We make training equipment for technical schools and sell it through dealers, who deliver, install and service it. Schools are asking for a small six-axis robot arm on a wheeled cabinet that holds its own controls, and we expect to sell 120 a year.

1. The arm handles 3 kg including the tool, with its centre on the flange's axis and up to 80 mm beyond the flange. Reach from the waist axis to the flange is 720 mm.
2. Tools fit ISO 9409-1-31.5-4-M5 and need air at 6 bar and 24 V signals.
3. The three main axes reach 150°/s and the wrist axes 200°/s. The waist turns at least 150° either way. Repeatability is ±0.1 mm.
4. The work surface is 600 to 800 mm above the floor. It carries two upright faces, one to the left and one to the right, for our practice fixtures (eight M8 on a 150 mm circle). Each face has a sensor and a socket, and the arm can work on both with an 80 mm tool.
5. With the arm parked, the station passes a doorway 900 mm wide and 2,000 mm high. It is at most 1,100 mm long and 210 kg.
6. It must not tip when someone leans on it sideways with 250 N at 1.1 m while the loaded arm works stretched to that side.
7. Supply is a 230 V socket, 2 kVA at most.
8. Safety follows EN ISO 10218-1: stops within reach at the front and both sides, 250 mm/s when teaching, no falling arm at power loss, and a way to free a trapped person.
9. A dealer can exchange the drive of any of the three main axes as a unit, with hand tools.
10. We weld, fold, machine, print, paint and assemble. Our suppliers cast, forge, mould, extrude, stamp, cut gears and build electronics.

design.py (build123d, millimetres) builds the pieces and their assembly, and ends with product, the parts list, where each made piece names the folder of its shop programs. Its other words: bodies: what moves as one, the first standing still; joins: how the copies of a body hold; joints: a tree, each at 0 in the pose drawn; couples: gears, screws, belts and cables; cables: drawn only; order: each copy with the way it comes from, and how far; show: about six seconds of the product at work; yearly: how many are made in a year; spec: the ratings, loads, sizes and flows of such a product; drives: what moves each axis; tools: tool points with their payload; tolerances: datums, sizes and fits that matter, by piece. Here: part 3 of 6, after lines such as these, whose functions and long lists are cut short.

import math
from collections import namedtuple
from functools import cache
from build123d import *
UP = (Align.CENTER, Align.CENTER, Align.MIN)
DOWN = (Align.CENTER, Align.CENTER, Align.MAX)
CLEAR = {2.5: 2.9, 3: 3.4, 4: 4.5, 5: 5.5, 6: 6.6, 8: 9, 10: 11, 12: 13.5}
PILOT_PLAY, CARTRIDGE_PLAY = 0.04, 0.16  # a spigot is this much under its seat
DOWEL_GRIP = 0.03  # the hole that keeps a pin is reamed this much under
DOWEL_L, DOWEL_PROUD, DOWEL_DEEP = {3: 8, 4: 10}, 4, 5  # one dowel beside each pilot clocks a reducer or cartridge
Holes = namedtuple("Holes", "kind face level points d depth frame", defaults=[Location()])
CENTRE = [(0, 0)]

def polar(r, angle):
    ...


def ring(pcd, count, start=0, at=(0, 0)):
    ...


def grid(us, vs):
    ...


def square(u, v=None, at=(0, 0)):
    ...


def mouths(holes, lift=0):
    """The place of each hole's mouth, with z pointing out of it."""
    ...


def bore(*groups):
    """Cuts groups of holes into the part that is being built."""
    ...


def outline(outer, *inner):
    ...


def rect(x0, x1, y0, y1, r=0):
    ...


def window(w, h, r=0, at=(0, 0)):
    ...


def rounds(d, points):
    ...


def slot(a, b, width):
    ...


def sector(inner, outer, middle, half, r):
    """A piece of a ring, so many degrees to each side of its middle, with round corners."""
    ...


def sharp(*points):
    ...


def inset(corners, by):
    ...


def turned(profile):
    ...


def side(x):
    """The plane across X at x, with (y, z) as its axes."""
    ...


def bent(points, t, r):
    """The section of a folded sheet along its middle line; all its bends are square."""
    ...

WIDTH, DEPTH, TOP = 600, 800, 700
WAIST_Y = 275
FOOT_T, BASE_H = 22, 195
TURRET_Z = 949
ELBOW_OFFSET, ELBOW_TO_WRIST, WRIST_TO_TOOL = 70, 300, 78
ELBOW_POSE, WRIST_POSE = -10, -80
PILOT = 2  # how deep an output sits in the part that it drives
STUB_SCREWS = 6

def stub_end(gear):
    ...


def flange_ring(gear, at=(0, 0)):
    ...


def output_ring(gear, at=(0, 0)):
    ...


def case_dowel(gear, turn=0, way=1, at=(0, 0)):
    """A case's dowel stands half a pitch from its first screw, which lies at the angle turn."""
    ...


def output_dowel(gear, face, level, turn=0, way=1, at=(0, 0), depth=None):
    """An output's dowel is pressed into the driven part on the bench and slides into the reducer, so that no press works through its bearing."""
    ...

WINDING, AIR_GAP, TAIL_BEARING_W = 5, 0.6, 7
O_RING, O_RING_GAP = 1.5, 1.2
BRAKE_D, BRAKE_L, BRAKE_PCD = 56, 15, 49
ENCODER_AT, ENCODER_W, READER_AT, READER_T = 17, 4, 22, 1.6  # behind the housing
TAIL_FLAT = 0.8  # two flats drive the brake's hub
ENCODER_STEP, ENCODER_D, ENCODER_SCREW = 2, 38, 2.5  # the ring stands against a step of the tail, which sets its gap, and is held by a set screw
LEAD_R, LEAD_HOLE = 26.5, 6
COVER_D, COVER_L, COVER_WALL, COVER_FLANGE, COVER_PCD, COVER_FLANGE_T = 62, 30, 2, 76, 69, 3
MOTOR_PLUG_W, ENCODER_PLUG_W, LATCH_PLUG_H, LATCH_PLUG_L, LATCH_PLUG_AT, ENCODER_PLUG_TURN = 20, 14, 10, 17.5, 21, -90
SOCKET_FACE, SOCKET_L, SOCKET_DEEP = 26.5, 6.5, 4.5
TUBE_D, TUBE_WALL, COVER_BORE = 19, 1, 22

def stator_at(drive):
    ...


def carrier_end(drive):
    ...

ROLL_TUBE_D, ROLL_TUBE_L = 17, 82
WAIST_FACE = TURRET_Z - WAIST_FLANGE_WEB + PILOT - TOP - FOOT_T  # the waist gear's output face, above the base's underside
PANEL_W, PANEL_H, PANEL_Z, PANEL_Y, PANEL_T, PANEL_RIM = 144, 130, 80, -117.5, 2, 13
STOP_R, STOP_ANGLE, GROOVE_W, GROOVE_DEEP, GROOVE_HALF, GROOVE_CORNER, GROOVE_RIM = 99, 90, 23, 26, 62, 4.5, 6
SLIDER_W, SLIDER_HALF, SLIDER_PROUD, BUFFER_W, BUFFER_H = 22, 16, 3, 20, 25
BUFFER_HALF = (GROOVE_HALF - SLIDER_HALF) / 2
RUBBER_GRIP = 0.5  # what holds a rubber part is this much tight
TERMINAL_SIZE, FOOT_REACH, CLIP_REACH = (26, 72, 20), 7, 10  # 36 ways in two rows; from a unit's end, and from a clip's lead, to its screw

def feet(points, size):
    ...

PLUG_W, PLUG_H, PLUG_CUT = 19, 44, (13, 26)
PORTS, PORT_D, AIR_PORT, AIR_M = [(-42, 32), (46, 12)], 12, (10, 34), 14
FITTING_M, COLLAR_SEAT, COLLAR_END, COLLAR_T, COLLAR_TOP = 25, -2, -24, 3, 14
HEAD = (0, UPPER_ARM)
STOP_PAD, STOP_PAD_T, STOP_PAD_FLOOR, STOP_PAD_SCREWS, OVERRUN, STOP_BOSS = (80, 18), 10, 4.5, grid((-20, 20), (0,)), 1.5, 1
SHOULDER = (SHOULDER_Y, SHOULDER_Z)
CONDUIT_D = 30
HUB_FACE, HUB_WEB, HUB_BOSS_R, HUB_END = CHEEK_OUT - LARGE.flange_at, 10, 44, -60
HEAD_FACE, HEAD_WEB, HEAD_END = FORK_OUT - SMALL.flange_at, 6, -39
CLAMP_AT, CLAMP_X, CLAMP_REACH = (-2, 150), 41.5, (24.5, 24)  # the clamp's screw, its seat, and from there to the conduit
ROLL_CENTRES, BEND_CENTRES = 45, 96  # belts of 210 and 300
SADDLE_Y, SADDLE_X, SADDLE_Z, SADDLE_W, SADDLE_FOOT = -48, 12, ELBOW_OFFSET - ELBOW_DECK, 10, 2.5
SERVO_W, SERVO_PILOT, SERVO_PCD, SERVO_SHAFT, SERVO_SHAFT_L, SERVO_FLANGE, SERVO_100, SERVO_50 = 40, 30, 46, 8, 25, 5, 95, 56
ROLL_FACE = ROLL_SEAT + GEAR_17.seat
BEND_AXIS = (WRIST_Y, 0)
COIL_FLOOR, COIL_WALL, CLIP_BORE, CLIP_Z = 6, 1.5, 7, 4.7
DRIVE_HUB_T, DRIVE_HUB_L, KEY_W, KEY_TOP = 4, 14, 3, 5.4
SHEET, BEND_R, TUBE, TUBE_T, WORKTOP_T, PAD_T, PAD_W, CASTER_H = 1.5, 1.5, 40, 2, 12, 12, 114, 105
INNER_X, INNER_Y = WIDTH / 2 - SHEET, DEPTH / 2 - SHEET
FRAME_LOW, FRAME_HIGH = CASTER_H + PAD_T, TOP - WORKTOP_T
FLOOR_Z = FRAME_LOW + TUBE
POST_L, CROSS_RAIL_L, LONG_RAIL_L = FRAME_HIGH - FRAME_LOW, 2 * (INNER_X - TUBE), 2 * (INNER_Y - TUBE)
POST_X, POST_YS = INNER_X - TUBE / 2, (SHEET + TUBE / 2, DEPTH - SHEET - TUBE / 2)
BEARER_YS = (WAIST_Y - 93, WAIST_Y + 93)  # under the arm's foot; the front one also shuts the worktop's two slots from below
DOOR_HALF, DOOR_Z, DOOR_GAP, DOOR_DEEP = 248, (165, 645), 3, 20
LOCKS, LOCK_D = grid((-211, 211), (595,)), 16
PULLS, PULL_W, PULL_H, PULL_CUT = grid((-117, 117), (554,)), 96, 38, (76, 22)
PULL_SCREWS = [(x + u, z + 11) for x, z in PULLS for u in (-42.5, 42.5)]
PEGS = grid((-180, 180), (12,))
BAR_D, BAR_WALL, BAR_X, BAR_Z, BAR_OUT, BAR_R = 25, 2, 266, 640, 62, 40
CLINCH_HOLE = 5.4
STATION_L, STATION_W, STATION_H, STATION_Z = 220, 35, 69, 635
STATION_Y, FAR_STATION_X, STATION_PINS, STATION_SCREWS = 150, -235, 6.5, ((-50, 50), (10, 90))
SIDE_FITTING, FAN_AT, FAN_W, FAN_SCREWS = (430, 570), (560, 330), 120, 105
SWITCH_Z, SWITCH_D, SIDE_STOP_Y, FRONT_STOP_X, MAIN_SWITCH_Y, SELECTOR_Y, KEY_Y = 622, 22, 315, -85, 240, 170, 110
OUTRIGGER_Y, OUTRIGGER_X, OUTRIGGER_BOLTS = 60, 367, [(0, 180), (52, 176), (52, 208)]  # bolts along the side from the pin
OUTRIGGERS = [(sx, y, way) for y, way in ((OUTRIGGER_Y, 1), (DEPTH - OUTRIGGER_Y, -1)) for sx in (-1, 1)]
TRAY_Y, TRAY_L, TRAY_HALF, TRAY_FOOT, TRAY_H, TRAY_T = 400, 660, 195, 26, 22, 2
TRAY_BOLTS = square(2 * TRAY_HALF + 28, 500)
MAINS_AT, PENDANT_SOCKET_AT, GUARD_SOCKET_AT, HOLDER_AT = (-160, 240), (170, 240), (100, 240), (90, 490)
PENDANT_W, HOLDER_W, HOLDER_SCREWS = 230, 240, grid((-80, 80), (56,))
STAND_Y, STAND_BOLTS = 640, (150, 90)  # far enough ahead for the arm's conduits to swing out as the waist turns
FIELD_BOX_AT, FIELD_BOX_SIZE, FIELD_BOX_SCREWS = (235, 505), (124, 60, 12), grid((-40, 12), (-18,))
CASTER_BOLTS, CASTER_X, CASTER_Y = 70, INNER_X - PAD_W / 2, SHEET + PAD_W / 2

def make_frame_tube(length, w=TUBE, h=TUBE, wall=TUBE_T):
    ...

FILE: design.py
DOOR_W, DOOR_H, DOOR_MID = 2 * (DOOR_HALF - DOOR_GAP), DOOR_Z[1] - DOOR_Z[0] - 2 * DOOR_GAP, sum(DOOR_Z) / 2
DOOR_CUTS = rounds(LOCK_D + 0.3, [(x, DOOR_MID - z) for x, z in LOCKS]) + [window(*PULL_CUT, 2, (x, DOOR_MID - z + 3)) for x, z in PULLS]
DOOR_CUTS += rounds(CLEAR[3], [(x, DOOR_MID - z) for x, z in PULL_SCREWS])
DOOR_RELIEF, PEG_D, PEG_HOLE = SHEET + BEND_R + 1, 6, 7


def make_door():
    """A folded tray: its face lies on z = 0 and y points down."""
    def channel(span):
        return bent([((SHEET - span) / 2, DOOR_DEEP), ((SHEET - span) / 2, SHEET / 2), ((span - SHEET) / 2, SHEET / 2), ((span - SHEET) / 2, DOOR_DEEP)], SHEET, BEND_R)
    with BuildPart() as door:
        extrude(Plane.XZ * channel(DOOR_W), DOOR_H / 2 - DOOR_RELIEF, both=True)
        extrude(Plane.YZ * channel(DOOR_H), DOOR_W / 2 - DOOR_RELIEF, both=True)
        for corners in DOOR_CUTS:
            extrude(outline(corners), SHEET, mode=Mode.SUBTRACT)
        for corners in rounds(PEG_HOLE, PEGS):
            extrude(Plane.XZ.offset(-DOOR_H / 2) * outline(corners), SHEET, mode=Mode.SUBTRACT)
    return door.part


STOP_LEG, STOP_T, STOP_L = 20, 3, 440
SEAL_W, SEAL_T, SEAL_GAP = 10, 3, 2  # the tongues draw the door's edge a third into the foam, which takes up the welding's scatter
PEG_SEAT = DOOR_Z[0] + DOOR_GAP - FLOOR_Z - SHEET
DOOR_PEG = [(0, -1.2), (PEG_D, -1.2, 0.3), (PEG_D, 0), (12, 0), (12, PEG_SEAT), (PEG_D, PEG_SEAT), (PEG_D, PEG_SEAT + 7, 1), (0, PEG_SEAT + 7)]


def make_door_stop():
    with BuildPart() as angle:
        extrude(outline(sharp((0, 0), (STOP_LEG, 0), (STOP_LEG, STOP_T), (STOP_T, STOP_T), (STOP_T, STOP_LEG), (0, STOP_LEG))), STOP_L)
    return angle.part


def make_door_peg():
    with BuildPart() as peg:
        revolve(turned(DOOR_PEG), Axis.Z)
    return peg.part


def make_push_bar():
    with BuildPart() as bar:
        with BuildLine() as path:
            FilletPolyline((-BAR_X, 0), (-BAR_X, -BAR_OUT), (BAR_X, -BAR_OUT), (BAR_X, 0), radius=BAR_R)
        with BuildSketch(Plane((-BAR_X, 0, 0), z_dir=(0, -1, 0))):
            Circle(BAR_D / 2)
            Circle(BAR_D / 2 - BAR_WALL, mode=Mode.SUBTRACT)
        sweep(path=path.wire())
    return bar.part


# Gear tray and what stands on it: x, y from its middle
DRIVE_SIZE, DRIVE_XS, DRIVE_Y = (44, 150, 160), [60 * k - 150 for k in range(6)], -160
CONTROLLER_SIZE, CONTROLLER_AT, FILTER_SIZE, FILTER_AT = (150, 110, 70), (90, 190), (60, 100, 45), (-130, 200)
EARTH_BAR_SIZE, EARTH_BAR_AT, EARTH_WAYS = (12, 80, 12), (-25, 195), 8
RAIL_L, RAIL_Y = 360, 40
RESISTOR_SIZE, RESISTOR_XS, RESISTOR_Y = (40, 100, 20), (-126, 0, 126), -300  # for the drives of waist, shoulder and elbow; the tray carries their heat away
RELEASE_BATTERY_SIZE, RELEASE_BATTERY_AT = (56, 130, 40), (-30, 297)  # feeds the brake release in a power cut; lies across, behind the front panel
DRIVE_SCREWS = grid(DRIVE_XS, [DRIVE_Y + way * (DRIVE_SIZE[1] / 2 + FOOT_REACH) for way in (-1, 1)])
UNIT_SCREWS = feet([CONTROLLER_AT], CONTROLLER_SIZE) + feet([FILTER_AT], FILTER_SIZE) + feet([EARTH_BAR_AT], EARTH_BAR_SIZE)
UNIT_SCREWS += [(x, y) for y, x in feet(grid((RESISTOR_Y,), RESISTOR_XS), RESISTOR_SIZE) + feet([RELEASE_BATTERY_AT[::-1]], RELEASE_BATTERY_SIZE)]
RAIL_SCREWS, EARTH_STUD = grid((-172, 172), (RAIL_Y,)), (-65, 230)
TRAY_NUTS = DRIVE_SCREWS + UNIT_SCREWS + RAIL_SCREWS + [EARTH_STUD]
TRAY_SECTION = [(-TRAY_HALF - TRAY_FOOT, TRAY_T / 2), (-TRAY_HALF, TRAY_T / 2), (-TRAY_HALF, TRAY_H - TRAY_T / 2), (TRAY_HALF, TRAY_H - TRAY_T / 2), (TRAY_HALF, TRAY_T / 2), (TRAY_HALF + TRAY_FOOT, TRAY_T / 2)]
HOLDER_SECTION = [(TRAY_T / 2, 90), (TRAY_T / 2, -TRAY_T / 2), (48, -TRAY_T / 2), (48, 40)]
HOLDER_ENDS = [(way * (HOLDER_W - TRAY_T) / 2, z) for way, z in ((-1, 40), (-1, -TRAY_T / 2), (1, -TRAY_T / 2), (1, 40))]
HOLDER_RELIEF = 2 * TRAY_T + 1


def make_gear_tray():
    with BuildPart() as tray:
        extrude(Plane.XZ * bent(TRAY_SECTION, TRAY_T, TRAY_T), TRAY_L / 2, both=True)
        with Locations(*TRAY_BOLTS):
            Cylinder(CLEAR[6] / 2, 10, mode=Mode.SUBTRACT)
        with Locations(*[(x, y, TRAY_H) for x, y in TRAY_NUTS]):
            Hole(CLINCH_HOLE / 2)
    return tray.part


def make_pendant_holder():
    with BuildPart() as holder:
        extrude(Plane.YZ * bent(HOLDER_SECTION, TRAY_T, TRAY_T), HOLDER_W / 2 - HOLDER_RELIEF, both=True)
        extrude(Plane.XZ.offset(-HOLDER_RELIEF) * bent(HOLDER_ENDS, TRAY_T, TRAY_T), 2 * HOLDER_RELIEF - HOLDER_SECTION[-1][0] - TRAY_T / 2)
        for corners in rounds(CLEAR[4], HOLDER_SCREWS):
            extrude(Plane.XZ * outline(corners), -TRAY_T, mode=Mode.SUBTRACT)
    return holder.part


# ---------------------------------------------------------------- outriggers: an arm with a levelling foot hangs on a pin in a welded bracket

BRACKET_T, LUG_T, LUG_TOP, LUG_R, GUSSET_T, GUSSET_Y = 6, 18, 216, 31, 6, 25
LUG_REACH = OUTRIGGER_X - WIDTH / 2 - BRACKET_T
BRACKET_PLATE = [rect(-38, 68, 158, 226, 4), *rounds(CLEAR[8], OUTRIGGER_BOLTS)]
LUG = [(-LUG_REACH, -LUG_R - 3, 0), (0, 0, LUG_R), (-LUG_REACH, LUG_R + 3, 0)]
JACK_D, JACK_TOP, ARM_LOW, ARM_H = 24, 263, 119, 36
JACK_SEAT, JACK_GRIP = 20, 0.06
LUG_HOLES = dict(pin=Holes("seat", "+Z", LUG_T / 2, CENTRE, JACK_D + 0.06, LUG_T + 0.5), clamp=Holes("thread", "+X", LUG_R, CENTRE, 8, LUG_R - JACK_D / 2 + 1))
GUSSET = sharp((0, -38), (6, -38), (LUG_REACH + 8, -4), (LUG_REACH + 8, 0), (0, 0))
# The arms are drawn folded. For work each swings out square to the cabinet, 3 clear of the skin, and its foot then stands 462 from the middle
FOOT_AT = (-22, 95)
OUTRIGGER_ARM = rect(WIDTH / 2 + 9 - OUTRIGGER_X, 21, -30, 118, 4)
OUTRIGGER_ARM_HOLES = dict(pin=Holes("seat", "+Z", ARM_H / 2, CENTRE, JACK_SEAT, ARM_H + 0.5), foot=Holes("thread", "+Z", ARM_H / 2, [FOOT_AT], 12, ARM_H))
PIN_GROOVE_D, PIN_GROOVE = 21, [LUG_TOP - LUG_T / 2 - ARM_LOW + way * 4.5 for way in (-1, 1)]  # the set screw, slackened by half a turn, stays in it and keeps the arm from dropping
JACK_PIN = [(0, 1), (JACK_SEAT + JACK_GRIP, 1, 1), (JACK_SEAT + JACK_GRIP, ARM_H), (JACK_D, ARM_H), (JACK_D, PIN_GROOVE[0]), (PIN_GROOVE_D, PIN_GROOVE[0]), (PIN_GROOVE_D, PIN_GROOVE[1]),
            (JACK_D, PIN_GROOVE[1]), (JACK_D, JACK_TOP - ARM_LOW, 2), (0, JACK_TOP - ARM_LOW)]
SLEEVE_L = LUG_TOP - LUG_T - ARM_LOW - ARM_H
SLEEVE = [(JACK_D + 0.2, 0), (30, 0), (30, SLEEVE_L), (JACK_D + 0.2, SLEEVE_L)]


def make_bracket_plate():
    with BuildPart() as plate:
        extrude(outline(*BRACKET_PLATE), BRACKET_T)
    return plate.part


def make_lug():
    with BuildPart() as lug:
        extrude(outline(LUG), LUG_T / 2, both=True)
        bore(*LUG_HOLES.values())
    return lug.part


def make_gusset():
    with BuildPart() as gusset:
        extrude(outline(GUSSET), GUSSET_T)
    return gusset.part


def make_outrigger_arm():
    with BuildPart() as arm:
        extrude(outline(OUTRIGGER_ARM), ARM_H / 2, both=True)
        bore(*OUTRIGGER_ARM_HOLES.values())
    return arm.part


def make_jack_pin():
    with BuildPart() as pin:
        revolve(turned(JACK_PIN), Axis.Z)
    return pin.part


def make_sleeve():
    with BuildPart() as sleeve:
        revolve(turned(SLEEVE), Axis.Z)
    return sleeve.part


# ---------------------------------------------------------------- work stand: two faceplates for practice fixtures

STAND_T, STAND_TUBE, STAND_WALL, BEAM_H, BEAM_LOW, BEAM_HALF, DISC_Z = 8, 80, 4, 100, 820, 202, 945
DRUM_D, DRUM_L, DISC_D, DISC_T, DISC_RECESS = 212, 32, 230, 24, 5

STAND_FOOT = [window(STAND_BOLTS[0] + 40, STAND_BOLTS[1] + 40, 10), [(0, 0, 20)], *rounds(CLEAR[10], square(*STAND_BOLTS))]
COLUMN_L = BEAM_LOW - TOP - STAND_T
BEAM_FITTING_X, BEAM_FITTING_Z, SMALL_CONDUIT_D, SMALL_FITTING_M = 156, -9, 18, 16
BEAM_HOLES = dict(
    way=Holes("clear", "-Y", -BEAM_H / 2, [(0, BEAM_HALF)], 24, STAND_WALL),
    fittings=Holes("thread", "-X", -STAND_TUBE / 2, grid((BEAM_FITTING_Z,), (BEAM_HALF - BEAM_FITTING_X, BEAM_HALF + BEAM_FITTING_X)), FITTING_M, STAND_WALL),
    small=Holes("thread", "+X", STAND_TUBE / 2, [(-22, BEAM_HALF + BEAM_FITTING_X)], SMALL_FITTING_M, STAND_WALL))
DRUM_SCREWS, TIE_D, TIE_Z, SENSOR_AT = ring(70, 4, 45, (0, 18)), 16, -8, (0, -60)
FIXTURE_SOCKET_AT = (0, -34)
STAND_END = [[(-40, BEAM_LOW - DISC_Z + 1, 6), (40, BEAM_LOW - DISC_Z + 1, 6), (0, 14, 50)], [(0, TIE_Z, CLEAR[8] / 2)], [(*SENSOR_AT, 10)]]
STAND_END_HOLES = Holes("thread", "+Z", STAND_T, DRUM_SCREWS, 6, STAND_T)
DRUM = [(0, 0), (DRUM_D, 0, 5), (DRUM_D, DRUM_L), (DRUM_D - 24, DRUM_L), (DRUM_D - 24, 6), (0, 6)]
DISC_SCREWS = ring(DRUM_D - 12, 4, 45)
DRUM_HOLES = dict(
    stand=Holes("clear", "+Z", 6, DRUM_SCREWS, CLEAR[6], 6),
    tie=Holes("clear", "+Z", 6, [(0, TIE_Z)], CLEAR[8], 6),
    way=Holes("clear", "+Z", 6, [SENSOR_AT], 20, 6),
    disc=Holes("tap", "+Z", DRUM_L, DISC_SCREWS, 5, 12))
DISC = [(0, 11), (DRUM_D - 24, 11), (DRUM_D - 24, 0), (DRUM_D + 0.2, 0), (DRUM_D + 0.2, -DISC_RECESS), (DISC_D, -DISC_RECESS, 2), (DISC_D, DISC_T - DISC_RECESS), (0, DISC_T - DISC_RECESS)]
DISC_EDGE = 8
DISC_HOLES = dict(
    sunk=Holes("flat", "+Z", DISC_T - DISC_RECESS, DISC_SCREWS, 9.5, 8),
    screws=Holes("clear", "+Z", DISC_T - DISC_RECESS - 8, DISC_SCREWS, CLEAR[5], DISC_T - DISC_RECESS - 8),
    sensor=Holes("clear", "+Z", DISC_T - DISC_RECESS, [SENSOR_AT, FIXTURE_SOCKET_AT], PORT_D + 0.2, 8),
    fixture=Holes("thread", "+Z", DISC_T - DISC_RECESS, ring(150, 8, 22.5), 8, 8))
TIE_HOLES = [Holes("tap", face, level, CENTRE, 8, 16) for face, level in (("-Z", 0), ("+Z", 2 * BEAM_HALF))]


def make_stand_foot():
    with BuildPart() as foot:
        extrude(outline(*STAND_FOOT), STAND_T)
    return foot.part


def make_stand_beam():
    with BuildPart() as beam:
        add(make_frame_tube(2 * BEAM_HALF, STAND_TUBE, BEAM_H, STAND_WALL))
        bore(*BEAM_HOLES.values())
    return beam.part


def make_stand_end():
    with BuildPart() as plate:
        extrude(outline(*STAND_END), STAND_T)
        bore(STAND_END_HOLES)
    return plate.part


def make_tie_rod():
    with BuildPart() as rod:
        Cylinder(TIE_D / 2, 2 * BEAM_HALF, align=UP)
        bore(*TIE_HOLES)
    return rod.part


def make_drum():
    with BuildPart() as drum:
        revolve(turned(DRUM), Axis.Z)
        bore(*DRUM_HOLES.values())
    return drum.part


def make_side_disc():
    with BuildPart() as disc:
        revolve(turned([(*p, 0) if p[0] == DISC_D and len(p) == 2 else p for p in DISC]), Axis.Z)
        fillet(disc.faces().sort_by(Axis.Z)[-1].edges(), DISC_EDGE)
        bore(*DISC_HOLES.values())
    return disc.part


# ---------------------------------------------------------------- bought parts

HEADS = {"ISO4762": {2.5: (4.5, 2.5, 2), 3: (5.5, 3, 2.5), 4: (7, 4, 3), 5: (8.5, 5, 4), 6: (10, 6, 5), 8: (13, 8, 6), 10: (16, 10, 8), 12: (18, 12, 10)},
         "ISO7380": {3: (5.7, 1.65, 2), 4: (7.6, 2.2, 2.5), 6: (10.5, 3.3, 4)}, "TAPPING": {2.9: (5.5, 2.4, 2)}, "ISO4017": {8: (13, 5.3, 0)}}  # diameter, height, key
WASHERS = {5: (5.3, 10, 1), 12: (13, 24, 2.5)}
NUTS = {3: (5.5, 2.4), 4: (7, 3.2), 6: (10, 5.2), 12: (18, 6)}


def annulus(inner, outer, z0, z1, mode=Mode.ADD):
    """Adds a ring to the part that is being built."""
    extrude(Plane.XY.offset(z0) * outline([(0, 0, outer / 2)], *([[(0, 0, inner / 2)]] if inner else [])), z1 - z0, mode=mode)


def hexagon(flats):
    return outline(sharp(*ring(flats / math.cos(math.pi / 6), 6)))


@cache
def make_screw(name):
    standard, size = name.split()
    d, length = map(float, size.lstrip("M").split("x"))
    head, high, key = HEADS[standard][d]
    edge = 0.1 * d if standard in ("ISO4762", "ISO4017") else 0.6 * high
    with BuildPart() as screw:
        revolve(turned([(0, -length), (d, -length, 0.1 * d), (d, 0), (head - 0.2 * (not key), 0, 0), (head - 0.2 * (not key), high, edge), (0, high)]), Axis.Z)
        if key:
            extrude(Plane.XY.offset(high) * hexagon(key), -0.55 * high, mode=Mode.SUBTRACT)
        else:
            extrude(hexagon(head), high)
    return screw.part


@cache
def make_nut(d, flats=None, high=None):
    with BuildPart() as nut:
        extrude(hexagon(flats or NUTS[d][0]), high or NUTS[d][1])
        Hole(d / 2)
    return nut.part


@cache
def make_ring(inner, outer, width):
    with BuildPart() as washer:
        annulus(inner, outer, 0, width)
    return washer.part


def make_dowel(d, length):
    with BuildPart() as pin:
        revolve(turned([(0, 0), (d, 0, 0.1 * d), (d, length, 0.1 * d), (0, length)]), Axis.Z)
    return pin.part


def make_set_screw(d, length):
    with BuildPart() as screw:
        revolve(turned([(0, -length), (d, -length, 0.6), (d, 0, 0), (0, 0)]), Axis.Z)
        extrude(hexagon(d / 2), -0.7 * d, mode=Mode.SUBTRACT)
    return screw.part


def make_clinch_nut():
    with BuildPart() as nut:
        annulus(4, 7.9, 0, 2)
        annulus(4, CLINCH_HOLE, -0.9, 0)
    return nut.part


WELD_STUD_FOOT, WELD_STUD_L = 1, 10


def make_earth_stud():
    with BuildPart() as stud:
        Cylinder(2.75, WELD_STUD_FOOT, align=UP)
        Cylinder(2, WELD_STUD_L, align=UP)
    return stud.part


def tail_bearing(drive):
    return drive.tail, drive.bearing, TAIL_BEARING_W


def make_race(size, outer, balls=False):
    """Where only its balls locate the outer ring, their row is drawn as a bead on the inner ring, in the outer ring's groove"""
    hole, outside, width = size
    split_d, bead = hole + 0.32 * (outside - hole), 0.2 * (outside - hole)
    with BuildPart() as race:
        annulus(*((split_d + 0.1, outside) if outer else (hole, split_d)), 0, width)
        if balls and outer:
            annulus(0, split_d + 2 * bead + 0.1, (width - bead) / 2 - 0.05, (width + bead) / 2 + 0.05, Mode.SUBTRACT)
        elif balls:
            annulus(hole, split_d + 2 * bead, (width - bead) / 2, (width + bead) / 2)
    return race.part


def make_o_ring(bore_d):
    with BuildPart() as seal:
        Torus((bore_d + O_RING_GAP) / 2, O_RING / 2)
    return seal.part


def gear_flange_holes(gear, tapped=False):
    return Holes("flat", "-Z", -gear.seat, flange_ring(gear), gear.m if tapped else CLEAR[gear.m], gear.flange)


def standing(holes, proud=DOWEL_PROUD):
    """The foot of a dowel that stands proud of the face in which this hole lies."""
    return mouths(holes, proud - DOWEL_L[round(holes.d)])[0]


def case_pin(gear):
    return standing(Holes("ream", "-Z", -gear.seat, case_dowel(gear), gear.m, DOWEL_DEEP))


def output_pin(gear, proud):
    return standing(output_dowel(gear, "-Z", 0), proud)


def make_gear_housing(gear, tapped=False):
    back = -gear.seat - gear.depth
    with BuildPart() as case:
        revolve(turned([(gear.shaft + 0.9, back, 0), (gear.body, back, 0.8), (gear.body, -gear.seat), (gear.od, -gear.seat), (gear.od, gear.flange - gear.seat), (gear.body, gear.flange - gear.seat),
                        (gear.body, -PILOT - 1), (gear.out + 0.6, -PILOT - 1, 0), (gear.out + 0.6, 2 - gear.seat), (gear.shaft + 0.9, 2 - gear.seat, 0)]), Axis.Z)
        with Locations(*[(x, y, -gear.seat) for x, y in flange_ring(gear)]):
            Cylinder(gear_flange_holes(gear, tapped).d / 2, gear.flange, align=UP, mode=Mode.SUBTRACT)
        with Locations(case_pin(gear) * Pos(0, 0, DOWEL_L[gear.m] - DOWEL_PROUD)):
            Cylinder((gear.m - DOWEL_GRIP) / 2, DOWEL_L[gear.m] - DOWEL_PROUD, align=DOWN, mode=Mode.SUBTRACT)
    return case.part


def make_gear_output(gear):
    with BuildPart() as disc:
        revolve(turned([(gear.shaft + 0.9, 2.3 - gear.seat), (gear.out, 2.3 - gear.seat), (gear.out, 0), (gear.shaft + 0.9, 0)]), Axis.Z)
        with Locations(*output_ring(gear)):
            Hole(gear.out_m / 2, 2 * gear.out_m + 1)
        with Locations(*output_dowel(gear, "+Z", 0).points):  # H7
            Hole(gear.out_m / 2, DOWEL_DEEP)
    return disc.part


def make_gear_input(gear):
    with BuildPart() as shaft:
        revolve(turned([(gear.bore, -stub_end(gear)), (gear.stub_d, -stub_end(gear)), (gear.stub_d, gear.stub - stub_end(gear) - 0.3, 0), (gear.shaft, gear.stub - stub_end(gear) - 0.3),
                        (gear.shaft, gear.proud), (gear.bore, gear.proud)]), Axis.Z)
        with Locations(*[(x, y, -stub_end(gear)) for x, y in ring(gear.stub_pcd, STUB_SCREWS)]):
            Cylinder(1.5, gear.stub - 0.5, align=UP, mode=Mode.SUBTRACT)
    return shaft.part


def make_stator(drive):
    front, back = -stator_at(drive), -stator_at(drive) - drive.stack
    with BuildPart() as stator:
        annulus(drive.air, drive.stator, back, front)
        with Locations((0, 0, front)), PolarLocations(drive.air / 2, 18):
            Box(2.4, 1.2, drive.stack, align=DOWN, mode=Mode.SUBTRACT)
        annulus(drive.air + 2.6, drive.stator - 4, front, front + WINDING)
        annulus(drive.air + 2.6, drive.stator - 4, back - WINDING, back)
    return stator.part


def make_rotor(drive):
    with BuildPart() as rotor:
        annulus(drive.rotor, drive.air - 2 * AIR_GAP, -carrier_end(drive), 1 - stator_at(drive))
        with Locations((0, 0, -carrier_end(drive))), PolarLocations(drive.air / 2 - AIR_GAP, 20):
            Box(4, 0.5, drive.stack + 2, align=UP, mode=Mode.SUBTRACT)
    return rotor.part


# Brake, encoder and sockets stand on the motor housing's back, with z pointing away from it.
BRAKE_SCREWS, READER_SCREWS = ring(BRAKE_PCD, 3, 60), ring(BRAKE_PCD, 3)[1:]
SOCKET_SCREWS, SOCKET_EAR_T = [polar(BRAKE_PCD / 2, way * 35) for way in (-1, 1)], 4


def make_brake_body(drive):
    with BuildPart() as brake:
        annulus(drive.tail + 8, BRAKE_D, 0, BRAKE_L)
        annulus(0, 43, 2, 5, Mode.SUBTRACT)
        with Locations(*[(x, y, BRAKE_L) for x, y in BRAKE_SCREWS]):
            Hole(CLEAR[3] / 2)
        with Locations(*[(x, y, BRAKE_L) for x, y in READER_SCREWS + SOCKET_SCREWS]):
            Hole(1.25, 5)
        with Locations((LEAD_R + 2, 0)):
            Box(10, LEAD_HOLE, BRAKE_L, align=UP, mode=Mode.SUBTRACT)
    return brake.part


def make_brake_disc(drive):
    with BuildPart() as disc:
        annulus(0, drive.tail + 7, 0.5, BRAKE_L - 1)
        annulus(0, 42, 2.3, 4.7)
        with BuildSketch():
            Circle(drive.tail / 2 + 0.02)
            Rectangle(40, drive.tail - 2 * TAIL_FLAT + 0.06, mode=Mode.INTERSECT)
        extrude(amount=BRAKE_L, mode=Mode.SUBTRACT)
    return disc.part


def make_encoder_ring(drive):
    with BuildPart() as ring_magnet:
        annulus(drive.tail - ENCODER_STEP + PILOT_PLAY, ENCODER_D, 0, ENCODER_W)
        extrude(Plane.XZ * outline([(0, ENCODER_W / 2, ENCODER_SCREW / 2)]), -ENCODER_D, mode=Mode.SUBTRACT)
    return ring_magnet.part


PLUG_WALL, PLUG_BARB = 1.5, 0.6
MOTOR_SOCKET_AT = Pos(SOCKET_FACE, 0, LATCH_PLUG_AT)
ENCODER_SOCKET_AT = Rot(0, 0, ENCODER_PLUG_TURN) * MOTOR_SOCKET_AT


def keyed(w, play):
    """A plug's nose: one corner is cut off, so that it goes in one way only."""
    u, v = w / 2 - PLUG_WALL - play, LATCH_PLUG_H / 2 - PLUG_WALL - play
    return sharp((-u, -v), (u, -v), (u, v), (2 - u, v), (-u, v - 2))


@cache
def make_socket(w):
    """For a plug of this width; its face lies on x = 0."""
    with BuildPart() as socket:
        extrude(Plane.YZ * outline(window(w + 1, LATCH_PLUG_H + 1)), -SOCKET_L)
        extrude(Plane.YZ * outline(keyed(w, 0)), -SOCKET_DEEP, mode=Mode.SUBTRACT)
        with Locations((-1.5, 0)):  # windows for the plug's latches
            Box(2.5, 2 * w, 3.4, align=(Align.MAX, Align.CENTER, Align.CENTER), mode=Mode.SUBTRACT)
    return socket.part


def make_latching_plug(w):
    catch, edge = -1.55, w / 2 - PLUG_WALL
    with BuildPart() as plug:
        extrude(Plane.YZ * outline(inset(window(w, LATCH_PLUG_H, 3.2), 0.3)), LATCH_PLUG_L)
        extrude(Plane.YZ * outline(keyed(w, 0.1)), 0.2 - SOCKET_DEEP)
        for way in (-1, 1):
            extrude(outline(sharp(*[(catch - 2.3, way * (edge - 0.2)), (catch, way * (edge - 0.2)), (catch, way * (edge + PLUG_BARB))][::way])), 1.5, both=True)
            extrude(outline(rect(-SOCKET_L, LATCH_PLUG_L - 8, way * (edge - 1.6) - 0.5, way * (edge - 1.6) + 0.5)), LATCH_PLUG_H, both=True, mode=Mode.SUBTRACT)
    return plug.part


def make_encoder_reader():
    """The board ends at its own socket, 12 short of the motor's."""
    edge = (ENCODER_PLUG_W + 1) / 2
    with BuildPart() as reader:
        annulus(TUBE_D + 3, BRAKE_D - 1, READER_AT, READER_AT + READER_T)
        for corners in (rect(edge, BRAKE_D, -BRAKE_D, BRAKE_D), rect(-edge, BRAKE_D, -BRAKE_D, SOCKET_L - SOCKET_FACE)):
            extrude(outline(corners), COVER_L, mode=Mode.SUBTRACT)
        with Locations(*[(x, y, BRAKE_L) for x, y in READER_SCREWS]):
            Cylinder(2.5, READER_AT - BRAKE_L, align=UP)
            Hole(CLEAR[2.5] / 2)
        with Locations((-17, 0, READER_AT + READER_T)):
            Box(6, 8, 1.5, align=UP)
    return reader.part


def make_motor_socket():
    with BuildPart() as socket:
        add(MOTOR_SOCKET_AT * make_socket(MOTOR_PLUG_W))
        for x, y in SOCKET_SCREWS:
            root = (SOCKET_FACE - SOCKET_L / 2, math.copysign(MOTOR_PLUG_W / 2 + 1.5, y), 2)
            extrude(Plane.XY.offset(BRAKE_L) * outline([(x, y, 2.8), root], [(x, y, CLEAR[2.5] / 2)]), SOCKET_EAR_T)
    return socket.part


END_BUSH_BORE, END_BUSH_LIP = 13.4, 2


def make_end_bush():
    """Lines a mouth of the roll tube, which ends on z = 0."""
    with BuildPart() as bush:
        annulus(END_BUSH_BORE, ROLL_TUBE_D + 1, 0, END_BUSH_LIP)
        fillet(bush.faces().sort_by(Axis.Z)[-1].inner_wires().edges(), 1.8)
        annulus(END_BUSH_BORE, ROLL_TUBE_D - 2 * TUBE_WALL, -6, 0)
    return bush.part


# What passes the waist: its place in the tube and its diameter
WAIST_LEADS = {"power": (-3.6, 0, CLIP_BORE), "signal": (3.6, 0, CLIP_BORE), "earth": (0, -5, 3.5), "air": (0, 5, 4)}
GLAND_TOP = 22


def make_trunk_gland():
    with BuildPart() as gland:
        annulus(0, FITTING_M, -8, 0)
        extrude(hexagon(29), 5)
        revolve(turned([(0, 5), (28, 5, 0), (28, GLAND_TOP, 3), (0, GLAND_TOP)]), Axis.Z)
        annulus(0, TUBE_D - 2 * TUBE_WALL, -8, 10, Mode.SUBTRACT)
        for x, y, d in WAIST_LEADS.values():
            extrude(outline([(x, y, d / 2)]), GLAND_TOP, mode=Mode.SUBTRACT)
    return gland.part


def make_stop_pad(thick):
    with BuildPart() as pad:
        extrude(outline(window(*STOP_PAD, 2)), thick)
        chamfer(pad.faces().sort_by(Axis.Z)[-1].edges(), 1.5)
        with Locations(*[(x, y, thick) for x, y in STOP_PAD_SCREWS]):
            CounterBoreHole(CLEAR[4] / 2, 4.5, thick - STOP_PAD_FLOOR)
    return pad.part


CLIP_T = 2


def make_lead_clip():
    """Its screw stands on the z axis, and the lead runs along y."""
    with BuildPart() as clip:
        extrude(Plane.XZ * outline([(CLIP_REACH, CLIP_Z, CLIP_Z)]), 5, both=True)
        extrude(outline(rect(-4.5, CLIP_REACH, -5, 5), [(0, 0, CLEAR[3] / 2)]), CLIP_T)
        extrude(Plane.XZ * outline([(CLIP_REACH, CLIP_Z, CLIP_BORE / 2)]), 5, both=True, mode=Mode.SUBTRACT)
    return clip.part


def make_grommet(hole, lead, wall):
    """Its outer lip lies on z = 0; its inner lip is left out"""
    with BuildPart() as grommet:
        annulus(lead, hole + 3, 0, 1.5)
        annulus(lead, hole + RUBBER_GRIP, -wall, 0)
    return grommet.part


LUG_WASHER, LUG_SHEET, LUG_TAIL = 0.5, 0.8, 13


def make_earth_lug():
    with BuildPart() as lug:
        extrude(outline([(0, 0, 4.2), (7, 0, 1.8)], [(0, 0, 2.15)]), LUG_SHEET)
        extrude(side(6) * outline([(0, 1.9, 1.8)], [(0, 1.9, 1.1)]), LUG_TAIL - 6)
    return lug.part


def make_hole_plug():
    with BuildPart() as plug:
        revolve(turned([(0, 0), (COVER_BORE - 2, 0), (COVER_BORE - 2, -5, 0), (COVER_BORE - 0.6, -5), (COVER_BORE + 0.7, -3.4), (COVER_BORE + 0.7, -3, 0), (COVER_BORE, -3), (COVER_BORE, 0),
                        (30, 0, 0), (30, 2, 1), (0, 2)]), Axis.Z)
    return plug.part


# The last motor has the cartridges' two sockets, side by side on its end
TWIST_SOCKETS = {w: Pos(-5.5, y, -SERVO_50 - (LATCH_PLUG_H + 1) / 2) for w, y in ((ENCODER_PLUG_W, 12), (MOTOR_PLUG_W, -9.5))}


def make_servo_case(length, sockets=False):
    """The flange's face lies on z = 0; brake and encoder lie in the case's far end."""
    with BuildPart() as case:
        extrude(outline(window(SERVO_W, SERVO_W, 4.5)), -length)
        for x, y in ring(SERVO_PCD, 4, 45):
            extrude(Plane.XY.offset(-SERVO_FLANGE) * outline(slot((x, y), (1.5 * x, 1.5 * y), 7)), -length, mode=Mode.SUBTRACT)
        with Locations(*ring(SERVO_PCD, 4, 45)):
            Hole(CLEAR[3] / 2)
        annulus(0, SERVO_PILOT, 0, 2.5)
        annulus(0, SERVO_SHAFT + 0.2, -12, 3, Mode.SUBTRACT)
        if sockets:
            add([at * make_socket(w) for w, at in TWIST_SOCKETS.items()])
    return case.part


def make_servo_shaft():
    with BuildPart() as shaft:
        revolve(turned([(0, -11.8), (SERVO_SHAFT, -11.8), (SERVO_SHAFT, SERVO_SHAFT_L), (0, SERVO_SHAFT_L)]), Axis.Z)
        with Locations((0, 0, 9)):
            Box(KEY_TOP - 0.2, KEY_W - 0.02, 14, align=(Align.MIN, Align.CENTER, Align.MIN))
    return shaft.part


# Belts HTD 3M, both 1 : 1; a pulley's z = 0 is the belt's middle.
BELT_PITCH, BELT_LAND, BELT_BACK, TOOTH_D, PULLEY_CHEEK = 3, 0.38, 0.8, 1.7, 1
Belt = namedtuple("Belt", "teeth width centres")
ROLL_BELT, BEND_BELT = Belt(40, 9, ROLL_CENTRES), Belt(36, 6, BEND_CENTRES)
FLANGED = {ROLL_BELT: -1, BEND_BELT: 1}  # each pulley has one flange, the motor's on the side opposite the gear's, so that the belt slides on with its motor
MOTOR_BELT_Z = {ROLL_BELT: 16.5, BEND_BELT: 18.5}  # from the motor's flange
PULLEY_STUB_Z = {ROLL_BELT: 6, BEND_BELT: 0.5}  # where the gear's input end bears in its pulley


def pitch_r(belt):
    return belt.teeth * BELT_PITCH / (2 * math.pi)


def pulley_half(belt):
    return belt.width / 2 + 0.5 + PULLEY_CHEEK


def make_pulley(belt, gear=None):
    tip, half = pitch_r(belt) - BELT_LAND, pulley_half(belt)
    with BuildPart() as pulley:
        with BuildSketch(Plane.XY.offset(-half)):
            Circle(tip)
            with PolarLocations(tip - 0.3, belt.teeth, 180 / belt.teeth):
                Circle(TOOTH_D / 2 + 0.12, mode=Mode.SUBTRACT)
        extrude(amount=2 * half)
        way = 1 if gear else FLANGED[belt]
        annulus(0, 2 * tip + 4, way * (half - PULLEY_CHEEK), way * half)
        if gear:
            annulus(0, gear.stub_d + 4, 0, PULLEY_STUB_Z[belt] + 3)
            annulus(0, gear.stub_d + PILOT_PLAY, PULLEY_STUB_Z[belt], 20, Mode.SUBTRACT)
            annulus(0, gear.bore, -20, 20, Mode.SUBTRACT)
            with Locations(*ring(gear.stub_pcd, STUB_SCREWS)):
                Hole(CLEAR[3] / 2)
        else:
            annulus(0, 18, -half - 7, -half)
            annulus(0, SERVO_SHAFT, -20, 20, Mode.SUBTRACT)
            Box(KEY_W, KEY_TOP, 40, align=(Align.CENTER, Align.MIN, Align.CENTER), mode=Mode.SUBTRACT)
            with Locations(Plane.YZ * Pos(0, -half - 3.5)):
                Cylinder(2, 10, align=UP, mode=Mode.SUBTRACT)
    return pulley.part


def make_belt(belt):
    """The gear's pulley lies at the origin, the motor's along x."""
    r, tooth = pitch_r(belt), pitch_r(belt) - BELT_LAND - 0.3
    turn = [polar(tooth, 90 + 360 * (k + 0.5) / belt.teeth) for k in range(belt.teeth // 2)]
    runs = grid([BELT_PITCH * (k + 0.5) for k in range(belt.centres // BELT_PITCH)], (-tooth, tooth))
    with BuildPart() as band:
        with BuildSketch():
            add(outline(slot((0, 0), (belt.centres, 0), 2 * (r + BELT_BACK)), slot((0, 0), (belt.centres, 0), 2 * (r - BELT_LAND))))
            with Locations(*turn, *runs, *[(belt.centres - x, y) for x, y in turn]):
                Circle(TOOTH_D / 2)
        extrude(amount=belt.width / 2, both=True)
    return band.part


FITTING_COLLAR, FITTING_NOSE, FITTING_RIBS = 4, 12, (1, 5, 9)


def fitting_mouth(d, angle):
    """Where the conduit leaves a fitting whose thread points down z, and its way there."""
    r = 0.66 * d
    knee = Vector(r - polar(r, angle)[0], 0, FITTING_COLLAR + polar(r, angle)[1])
    way = Vector(polar(1, angle)[1], 0, polar(1, angle)[0])
    return knee + way * FITTING_NOSE, way


@cache
def make_fitting(d, m, angle, shank):
    mouth, way = fitting_mouth(d, angle)
    with BuildPart() as fitting:
        with BuildLine() as path:
            TangentArc((0, 0, FITTING_COLLAR), mouth - way * FITTING_NOSE, tangent=(0, 0, 1))
            Line(mouth - way * FITTING_NOSE, mouth)
        with BuildSketch(Plane.XY.offset(FITTING_COLLAR)):
            Circle(d / 2 + 2)
            Circle(m / 2 - 2.5, mode=Mode.SUBTRACT)
        sweep(path=path.wire())
        with Locations(*[Plane(mouth - way * back, z_dir=way) for back in FITTING_RIBS]):
            Cylinder(d / 2 + 2.8, 2, align=DOWN)
            Cylinder(m / 2 - 2.5, 2, align=DOWN, mode=Mode.SUBTRACT)
        with Locations(Plane(mouth, z_dir=way)):
            Cylinder(d / 2 + 0.1, 8, align=DOWN, mode=Mode.SUBTRACT)
        annulus(m - 5, d + 8, 0, FITTING_COLLAR)
        annulus(m - 5, m, -shank, 0)
        annulus(0.6 * m, m, -shank, 3 - shank)
    return fitting.part


def make_cable_clamp():
    """A saddle that squeezes the wrist's leads, wrapped in rubber tape, where their twist ends"""
    with BuildPart() as clamp:
        extrude(Plane.XZ * outline(slot((0, 0), (0, SADDLE_Z), 2 * SADDLE_Z + 4)), SADDLE_W / 2, both=True)
        Box(2 * SADDLE_X + 8, SADDLE_W, SADDLE_FOOT, align=UP)
        extrude(Plane.XZ * outline(slot((0, 0), (0, SADDLE_Z), 2 * SADDLE_Z)), SADDLE_W, both=True, mode=Mode.SUBTRACT)
        split(bisect_by=Plane.XY, keep=Keep.TOP)
        with Locations(*grid((-SADDLE_X, SADDLE_X), (0,))):
            Hole(CLEAR[3] / 2)
    return clamp.part


def make_stop_buffer():
    """A straight bar, sprung to the curve of its groove."""
    with BuildPart() as bar:
        extrude(outline(sector(STOP_R - BUFFER_W / 2, STOP_R + BUFFER_W / 2, 0, BUFFER_HALF, 1)), BUFFER_H)
    return bar.part


def make_conduit_clamp():
    """Its foot stands on z = 0 and the conduit runs along y."""
    with BuildPart() as clamp:
        with BuildSketch(Plane.XZ):
            with Locations(CLAMP_REACH[::-1]):
                Circle(CONDUIT_D / 2 + 3.5)
            with Locations((8, 9)):
                Rectangle(28, 6)
            with Locations(CLAMP_REACH[::-1]):
                Circle(CONDUIT_D / 2 + 0.3, mode=Mode.SUBTRACT)
        extrude(amount=6, both=True)
        annulus(0, 14, 0, 12)
        annulus(0, 9.5, 6, 40, Mode.SUBTRACT)
        Hole(CLEAR[5] / 2)
    return clamp.part


def make_unit(size, feet=FOOT_REACH, hole=4, sockets=2, lift=0):
    """A boxed electric unit on z = 0, with a foot at each end of y and sockets on top."""
    w, l, h = size
    with BuildPart() as unit:
        extrude(outline(window(w, l, 2)), h)
        extrude(outline(window(min(w, 24), l + 2 * feet + 8, 2), *rounds(CLEAR[hole], grid((0,), (-l / 2 - feet, l / 2 + feet)))), 3)
        for k in range(sockets):
            extrude(Plane.XY.offset(h) * outline(window(0.5 * w, 0.6 * l / sockets, 1, (0, l * ((k + 0.5) / sockets - 0.5)))), -2, mode=Mode.SUBTRACT)
    return unit.part


RAIL_UNITS = {"Breaker": (-148, 36, 85, 75), "Contactor": (-105, 45, 80, 88), "Second contactor": (-58, 45, 80, 88), "Safety relay": (-8, 45, 99, 112), "Fuse block": (36, 30, 70, 60),
              "Power supply": (88, 63, 125, 113), "Terminal row": (144, 42, 50, 45)}


def make_rail():
    """Top-hat rail to EN 60715, 35 x 7.5"""
    with BuildPart() as rail:
        extrude(Plane.YZ * bent([(-17.5, 7), (-13, 7), (-13, 0.5), (13, 0.5), (13, 7), (17.5, 7)], 1, 0.8), RAIL_L / 2, both=True)
        with Locations(*[(x, 0) for x, _ in RAIL_SCREWS]):
            Hole(CLEAR[4] / 2)
    return rail.part


def make_rail_unit(name):
    _, w, l, h = RAIL_UNITS[name]
    with BuildPart() as unit:
        extrude(Plane.YZ * outline(sharp((-l / 2, 3), (l / 2, 3), (l / 2, 0.75 * h), (0.27 * l, 0.75 * h), (0.27 * l, h), (-0.27 * l, h), (-0.27 * l, 0.75 * h), (-l / 2, 0.75 * h))), w / 2, both=True)
        extrude(Plane.YZ * outline(sharp((-18.5, 2), (18.5, 2), (17, 6.5), (17.5, 6.5), (17.5, 7.5), (-17.5, 7.5), (-17.5, 6.5), (-17, 6.5))), w, both=True, mode=Mode.SUBTRACT)
        for y in (-20.5, -16.7, 16.7, 20.5):  # sprung catches
            extrude(Plane.YZ * outline(rect(y - 0.8, y + 0.8, 0 if abs(y) > 18 else 7, 24)), w, both=True, mode=Mode.SUBTRACT)
    return unit.part


def make_fan():
    with BuildPart() as fan:
        extrude(outline(window(FAN_W, FAN_W, 6), [(0, 0, FAN_W / 2 - 3)], *rounds(CLEAR[4], square(FAN_SCREWS))), 25)
        annulus(0, 44, 0, 25)
        with Locations((0, 0, 12.5)), PolarLocations(39, 7):
            Box(40, 2, 24, rotation=(45, 0, 0))
    return fan.part


def make_panel_part(hole, head, high, back, long):
    """A lamp, button, switch, gland or socket in a round hole; the panel's face lies on z = 0."""
    with BuildPart() as part:
        revolve(turned([(0, -long), (hole, -long), (hole, 0), (head, 0, 0), (head, high, min(0.3 * high, 3)), (back, high), (back, high - 1), (0, high - 1)]), Axis.Z)
    return part.part


def make_stop_button():
    """The contact blocks, which clip on from behind, are drawn within the thread's diameter, as is the main switch's"""
    with BuildPart() as button:
        revolve(turned([(0, -47), (SWITCH_D, -47), (SWITCH_D, 0), (29.5, 0, 0), (29.5, 11), (20, 11), (20, 20), (40, 20), (40, 39, 5), (0, 39)]), Axis.Z)
    return button.part


def make_main_switch():
    with BuildPart() as switch:
        annulus(0, SWITCH_D, -50, 0)
        extrude(outline(window(48, 48, 4)), 6)
        extrude(Plane.XY.offset(6) * outline(slot((0, -16), (0, 16), 10)), 18)
    return switch.part


def make_rotary_switch(grip):
    """A selector with its knob, or a key switch whose key is drawn out."""
    with BuildPart() as switch:
        revolve(turned([(0, -45), (SWITCH_D, -45), (SWITCH_D, 0), (29.5, 0, 0), (29.5, 9, 2), (0, 9)]), Axis.Z)
        extrude(Plane.XY.offset(9) * outline(window(5 if grip else 1.6, 22 if grip else 8, 0.7)), 9 if grip else -5, mode=Mode.ADD if grip else Mode.SUBTRACT)
    return switch.part


def make_air_union():
    with BuildPart() as union:
        annulus(0, AIR_M, -12, 0)
        extrude(hexagon(17), 4)
        annulus(0, 11, 4, 7)
        Hole(2)
    return union.part


def make_gland():
    with BuildPart() as gland:
        annulus(10, 20, -9, 0)
        extrude(hexagon(24), 5)
        annulus(0, 22, 5, 22)
        Hole(5)
    return gland.part


def make_panel_plug():
    with BuildPart() as plug:
        extrude(outline(window(PLUG_W, PLUG_H, 3), *rounds(CLEAR[3], grid((0,), (-17.5, 17.5)))), 2)
        extrude(outline(window(PLUG_CUT[0] + 3, PLUG_CUT[1], 5)), 9)
        extrude(outline(window(PLUG_CUT[0] - 0.4, PLUG_CUT[1] - 0.4, 1)), -14)
        extrude(Plane.XY.offset(3) * outline(window(PLUG_CUT[0] - 1, PLUG_CUT[1] - 7, 4)), 6, mode=Mode.SUBTRACT)
    return plug.part


def make_plug_insert():
    with BuildPart() as insert:
        extrude(Plane.XY.offset(3) * outline(window(PLUG_CUT[0] - 1, PLUG_CUT[1] - 7, 4), *rounds(1.5, grid((-2.5, 2.5), (-4.5, 0, 4.5)))), 5)
    return insert.part


STATION_BUTTONS = grid((-72, -24, 24, 72), (STATION_W / 2,))


def make_station(screws):
    """Button box: its back lies on y = 0 and its underside on z = 0."""
    with BuildPart() as box:
        extrude(outline(rect(-STATION_L / 2, STATION_L / 2, 0, STATION_W, 4)), STATION_H)
        fillet(box.edges().filter_by(Plane.XY), 2.5)
        extrude(Plane.XY.offset(STATION_H - 18) * outline(window(400, 200), rect(0.6 - STATION_L / 2, STATION_L / 2 - 0.6, 0.6, STATION_W - 0.6, 3.4)), 1, mode=Mode.SUBTRACT)
        for corners in rounds(4, grid(screws, (STATION_PINS,))) + rounds(7, [(sum(screws) / 2, STATION_PINS)]):
            extrude(Plane.XZ * outline(corners), -10, mode=Mode.SUBTRACT)
    return box.part


def make_station_button():
    with BuildPart() as button:
        revolve(turned([(0, 0), (26, 0, 0), (26, 3), (20, 3), (20, 5), (0, 5)]), Axis.Z)
    return button.part


def make_mains_plug():
    """It lies on z = 0 with its pins along y."""
    with BuildPart() as plug:
        with Locations(Plane.XZ * Pos(0, 18.5)):
            Cylinder(18.5, 18, align=DOWN)
            Cone(18.5, 8, 30, align=UP)
            with Locations((-9.5, 0, -18), (9.5, 0, -18)):
                Cylinder(2.4, 19, align=DOWN)
    return plug.part


def make_field_box():
    w, l, h = FIELD_BOX_SIZE
    with BuildPart() as box:
        extrude(outline(window(w, l, 6), *rounds(CLEAR[4], FIELD_BOX_SCREWS)), h)
        with Locations((44, 10, h)):
            Cylinder(SMALL_CONDUIT_D / 2 + 3, 10, align=UP)
        with Locations((-w / 2 + 14, 10, h)):
            Cylinder(8, 16, align=UP)
        with Locations((-w / 2 + 14, 10, h + 22)):
            Sphere(13)
        with Locations((-22, 10, h)):
            Cylinder(9, 14, align=UP)
    return box.part


def make_pendant():
    with BuildPart() as pendant:
        with Locations((0, 25, 0)):
            Box(PENDANT_W, 40, 160, align=UP)
        fillet(pendant.edges().filter_by(Axis.Y), 22)
        extrude(Plane.XZ.offset(-45) * outline(window(150, 90, 3, (-15, 95))), 1.5, mode=Mode.SUBTRACT)
        with Locations(Plane.XZ.offset(-45) * Pos(88, 130)):
            Cylinder(15, 20, align=DOWN)
    return pendant.part


def make_pull():
    with BuildPart() as pull:
        extrude(outline(window(PULL_W, PULL_H, 2), *rounds(CLEAR[3], grid((-42.5, 42.5), (11,)))), 1.5)
        extrude(outline(window(PULL_CUT[0] - 0.5, PULL_CUT[1] - 0.5, 2, (0, -3))), -14)
        extrude(Plane.XY.offset(1.5) * outline(window(PULL_CUT[0] - 3, PULL_CUT[1] - 3, 1.5, (0, -3))), -14, mode=Mode.SUBTRACT)
    return pull.part


LOCK_L = DOOR_DEEP + SEAL_GAP + STOP_T


def make_door_seal():
    with BuildPart() as strip:
        Box(SEAL_W, SEAL_T, STOP_L, align=(Align.CENTER, Align.MAX, Align.CENTER))
    return strip.part


def make_lock():
    with BuildPart() as lock:
        revolve(turned([(0, -LOCK_L), (LOCK_D, -LOCK_L), (LOCK_D, 0), (LOCK_D + 3, 0, 0), (LOCK_D + 3, 3, 1), (0, 3)]), Axis.Z)
        with Locations((0, 0, 3)):
            Box(7, 1.6, 6, mode=Mode.SUBTRACT)
        annulus(0, 4, -LOCK_L, 8 - LOCK_L, Mode.SUBTRACT)
    return lock.part


def make_lock_tongue():
    with BuildPart() as tongue:
        extrude(Plane.XY.offset(-LOCK_L) * outline([(0, 0, 9), (34, 0, 7)], [(0, 0, CLEAR[4] / 2)]), -2)
    return tongue.part


# Levelling caster: the swivel's axis is z, the foot lies toward -x, the wheel toward +x. It is set down on its foot and has no joints
CASTER_FOOT_X, CASTER_WHEEL_X, CASTER_WHEEL_D, CASTER_WHEEL_W, CASTER_PLATE_T, CASTER_SWING = -16, 44, 68, 30, 5, 42
THUMB_Z = (46, 68)


def make_caster_plate():
    with BuildPart() as plate:
        extrude(Plane.XY.offset(CASTER_H) * outline(window(90, 90, 8), *rounds(CLEAR[8], square(CASTER_BOLTS))), -CASTER_PLATE_T)
        annulus(0, 74, 88, CASTER_H - CASTER_PLATE_T)
    return plate.part


def make_caster_body():
    with BuildPart() as body:
        loft([Plane.XY.offset(z) * outline([(CASTER_FOOT_X, 0, r), (x, 0, 21)]) for z, r, x in ((14, 45, 40), (44, 42, 46), (70, 33, 32), (77, 25, 16), (88, 25, 12))], ruled=True)
        extrude(Plane.XY.offset(THUMB_Z[0] - 1) * outline([(CASTER_FOOT_X, 0, 31), (CASTER_FOOT_X - 40, -42, 30), (CASTER_FOOT_X - 40, 42, 30)][::-1]), THUMB_Z[1] - THUMB_Z[0] + 2, mode=Mode.SUBTRACT)
        with Locations(Plane.XZ * Pos(CASTER_WHEEL_X + 6, CASTER_WHEEL_D / 2 + 4)):
            Cylinder(CASTER_WHEEL_D / 2 + 1.5, CASTER_WHEEL_W + 2, mode=Mode.SUBTRACT)
            Cylinder(5, 42)
    return body.part


def make_caster_wheel():
    with BuildPart() as wheel:
        with Locations(Plane.XZ * Pos(CASTER_WHEEL_X + 6, CASTER_WHEEL_D / 2 + 4)):
            Cylinder(CASTER_WHEEL_D / 2, CASTER_WHEEL_W)
            fillet(wheel.edges().filter_by(GeomType.CIRCLE), 4)
            Hole(5)
    return wheel.part


def make_caster_thumb_wheel():
    with BuildPart() as wheel:
        with Locations((CASTER_FOOT_X, 0, THUMB_Z[0] - 1)):
            Cylinder(29, THUMB_Z[1] - THUMB_Z[0] + 2, align=UP)
            with PolarLocations(30, 12):
                Cylinder(3, 30, align=UP, mode=Mode.SUBTRACT)
    return wheel.part


def make_caster_foot():
    with BuildPart() as foot:
        with Locations((CASTER_FOOT_X, 0)):
            Cylinder(30, 14, align=UP)
    return foot.part


SOLE_T, FOOT_RIBS = 3, ((68, 12), (54, 17), (40, 21))


def make_foot_base():
    with BuildPart() as base:
        revolve(Face(Wire.make_polygon([(r, 0, z) for r, z in ((0, SOLE_T), (40, SOLE_T), (40, 6), (30, 13), (14, 22), (11, 34), (0, 34))])), Axis.Z)
        for d, top in FOOT_RIBS:
            annulus(d - 4, d, SOLE_T, top)
    return base.part


def make_foot_stud():
    with BuildPart() as stud:
        extrude(Plane.XY.offset(34) * hexagon(14), 8)
        annulus(0, 12, 42, ARM_LOW + ARM_H - 3)
    return stud.part


# ---------------------------------------------------------------- where everything stands

def facing(at, z, x):
    return Plane(at, x_dir=x, z_dir=z).location


def leftward(x):
    return facing((x, 0, 0), (-1, 0, 0), (0, 1, 0))


def spots(frame, points, z=0):
    return [frame * Pos(u, v, z) for u, v in points]


def under(frame, points, z=0):
    return [at * FLIP for at in spots(frame, points, z)]


def seats(frame, holes, lift=0):
    return [frame * at for at in mouths(holes, lift)]


def placed(part, places):
    return [at * part for at in places]

def on_side(x, t):
    """Plates of the four outriggers, with their middle x from the cabinet's."""
    return [facing((sx * x - way * t / 2, y, 0), (way, 0, 0), (0, way, 0)) for sx, y, way in OUTRIGGERS]


SIDES, WORLD, FLIP, ACROSS = (-1, 1), Location(), Rot(180, 0, 0), Rot(0, 90, 0)
REAR, RAIL_ZS = Plane.XZ.location, (FRAME_LOW + TUBE / 2, FRAME_HIGH - TUBE / 2)
POSTS = [Pos(x, y, FRAME_LOW) for x, y in grid((-POST_X, POST_X), POST_YS)]
LONG_RAILS = [Pos(x, SHEET + TUBE, z) * Rot(-90, 0, 0) for x, z in grid((-POST_X, POST_X), RAIL_ZS)]
CROSS_RAILS = [Pos(-CROSS_RAIL_L / 2, y, z) * ACROSS for y, z in grid(POST_YS, RAIL_ZS) + grid(BEARER_YS, RAIL_ZS[1:])]
LEFT_PANEL, RIGHT_PANEL = [Pos(x, DEPTH / 2, 0) * Plane.YZ.location for x in (-WIDTH / 2, INNER_X)]
FRONT_SKIN_AT, FRONT = Pos(0, DEPTH, 0) * REAR, Pos(0, DEPTH + SHEET, 0) * REAR
DOOR, TRAY = Pos(0, 0, DOOR_MID) * Rot(-90, 0, 0), Pos(0, TRAY_Y, FLOOR_Z + SHEET)
DOOR_STOPS = [Pos(sx * CROSS_RAIL_L / 2, DOOR_DEEP + SEAL_GAP, DOOR_MID - STOP_L / 2) * Rot(0, 0, 45 + 45 * sx) for sx in SIDES]
LOCK_PLACES = [REAR * Pos(x, z) * Rot(0, 0, 180 * (x < 0)) for x, z in LOCKS]
CASTERS = [Pos(x, y, 0) for x, y in grid((-CASTER_X, CASTER_X), (CASTER_Y, DEPTH - CASTER_Y))]
SWIVELS = [at * Rot(0, 0, CASTER_SWING if at.position.X < 0 else 180 - CASTER_SWING) for at in CASTERS]
PINS = [Pos(sx * OUTRIGGER_X, y, 0) * Rot(0, 0, 90 - 90 * sx) for sx, y, _ in OUTRIGGERS]
GUSSETS = [at * Pos(-LUG_REACH, y + GUSSET_T / 2, LUG_TOP - LUG_T) * REAR for at in PINS for y in (-GUSSET_Y, GUSSET_Y)]
OUTRIGGER_ARMS = [facing((sx * OUTRIGGER_X, y, ARM_LOW + ARM_H / 2), (0, 0, sx * way), (sx, 0, 0)) for sx, y, way in OUTRIGGERS]
FEET = [Pos(sx * (OUTRIGGER_X + FOOT_AT[0]), y + way * FOOT_AT[1], 0) for sx, y, way in OUTRIGGERS]
STATIONS = [Pos(-WIDTH / 2, STATION_Y, STATION_Z) * Rot(0, 0, 90), Pos(FAR_STATION_X, DEPTH, STATION_Z)]
FAN, HOLDER = Pos(-INNER_X, *FAN_AT) * ACROSS, Pos(HOLDER_AT[0], DEPTH + SHEET, HOLDER_AT[1])
GLAND, PENDANT_SOCKET, GUARD_SOCKET = under(FRONT, [MAINS_AT, PENDANT_SOCKET_AT, GUARD_SOCKET_AT])
STOP_BUTTONS = [facing((sx * WIDTH / 2, SIDE_STOP_Y, SWITCH_Z), (sx, 0, 0), (0, 1, 0)) for sx in SIDES] + under(FRONT_SKIN_AT, [(FRONT_STOP_X, SWITCH_Z)])
MAIN_SWITCH, SELECTOR, RELEASE_KEY = [facing((WIDTH / 2, y, SWITCH_Z), (1, 0, 0), (0, 1, 0)) for y in (MAIN_SWITCH_Y, SELECTOR_Y, KEY_Y)]
SWITCHES = [*STOP_BUTTONS, MAIN_SWITCH, SELECTOR, RELEASE_KEY]
MAINS_PLUG = Pos(MAINS_AT[0], DEPTH + 330, 0)
DECK = TRAY * Pos(0, 0, TRAY_H)
STAND, FIELD_BOX = Pos(0, STAND_Y, TOP), Pos(*FIELD_BOX_AT, TOP)
BEAM = Pos(-BEAM_HALF, STAND_Y, BEAM_LOW + BEAM_H / 2) * Plane.YZ.location
STAND_ENDS = [facing((sx * BEAM_HALF, STAND_Y, DISC_Z), (sx, 0, 0), (0, sx, 0)) for sx in SIDES]
DRUMS = [at * Pos(0, 0, STAND_T) for at in STAND_ENDS]
DISCS = [at * Pos(0, 0, DRUM_L) for at in DRUMS]

FOOT = Pos(0, WAIST_Y, TOP)
BASE = FOOT * Pos(0, 0, FOOT_T)
PANEL = BASE * Pos(0, PANEL_Y, PANEL_Z) * REAR
TURRET = Pos(0, WAIST_Y, TURRET_Z)
ARM = TURRET * Pos(0, *SHOULDER)
ARM_HEAD = ARM * Pos(0, *HEAD)
ELBOW = ARM_HEAD * Rot(ELBOW_POSE, 0, 0)
FOREARM = ELBOW * Pos(0, ROLL_FACE, ELBOW_OFFSET)
WRIST = FOREARM * Pos(0, *BEND_AXIS) * Rot(WRIST_POSE - 90, 0, 0)

WAIST_OUTPUT = BASE * Pos(0, 0, WAIST_FACE)
WAIST_DRIVE = WAIST_OUTPUT * Rot(0, 0, 180)
SHOULDER_DRIVE = ARM * facing((HUB_FACE, 0, 0), (-1, 0, 0), (0, 0, -1))
ELBOW_DRIVE, ELBOW_OUTPUT = [at * facing((HEAD_FACE, 0, 0), (-1, 0, 0), (0, 0, 1)) for at in (ELBOW, ARM_HEAD)]
Cartridge = namedtuple("Cartridge", "drive at output back size copy fixed moved")
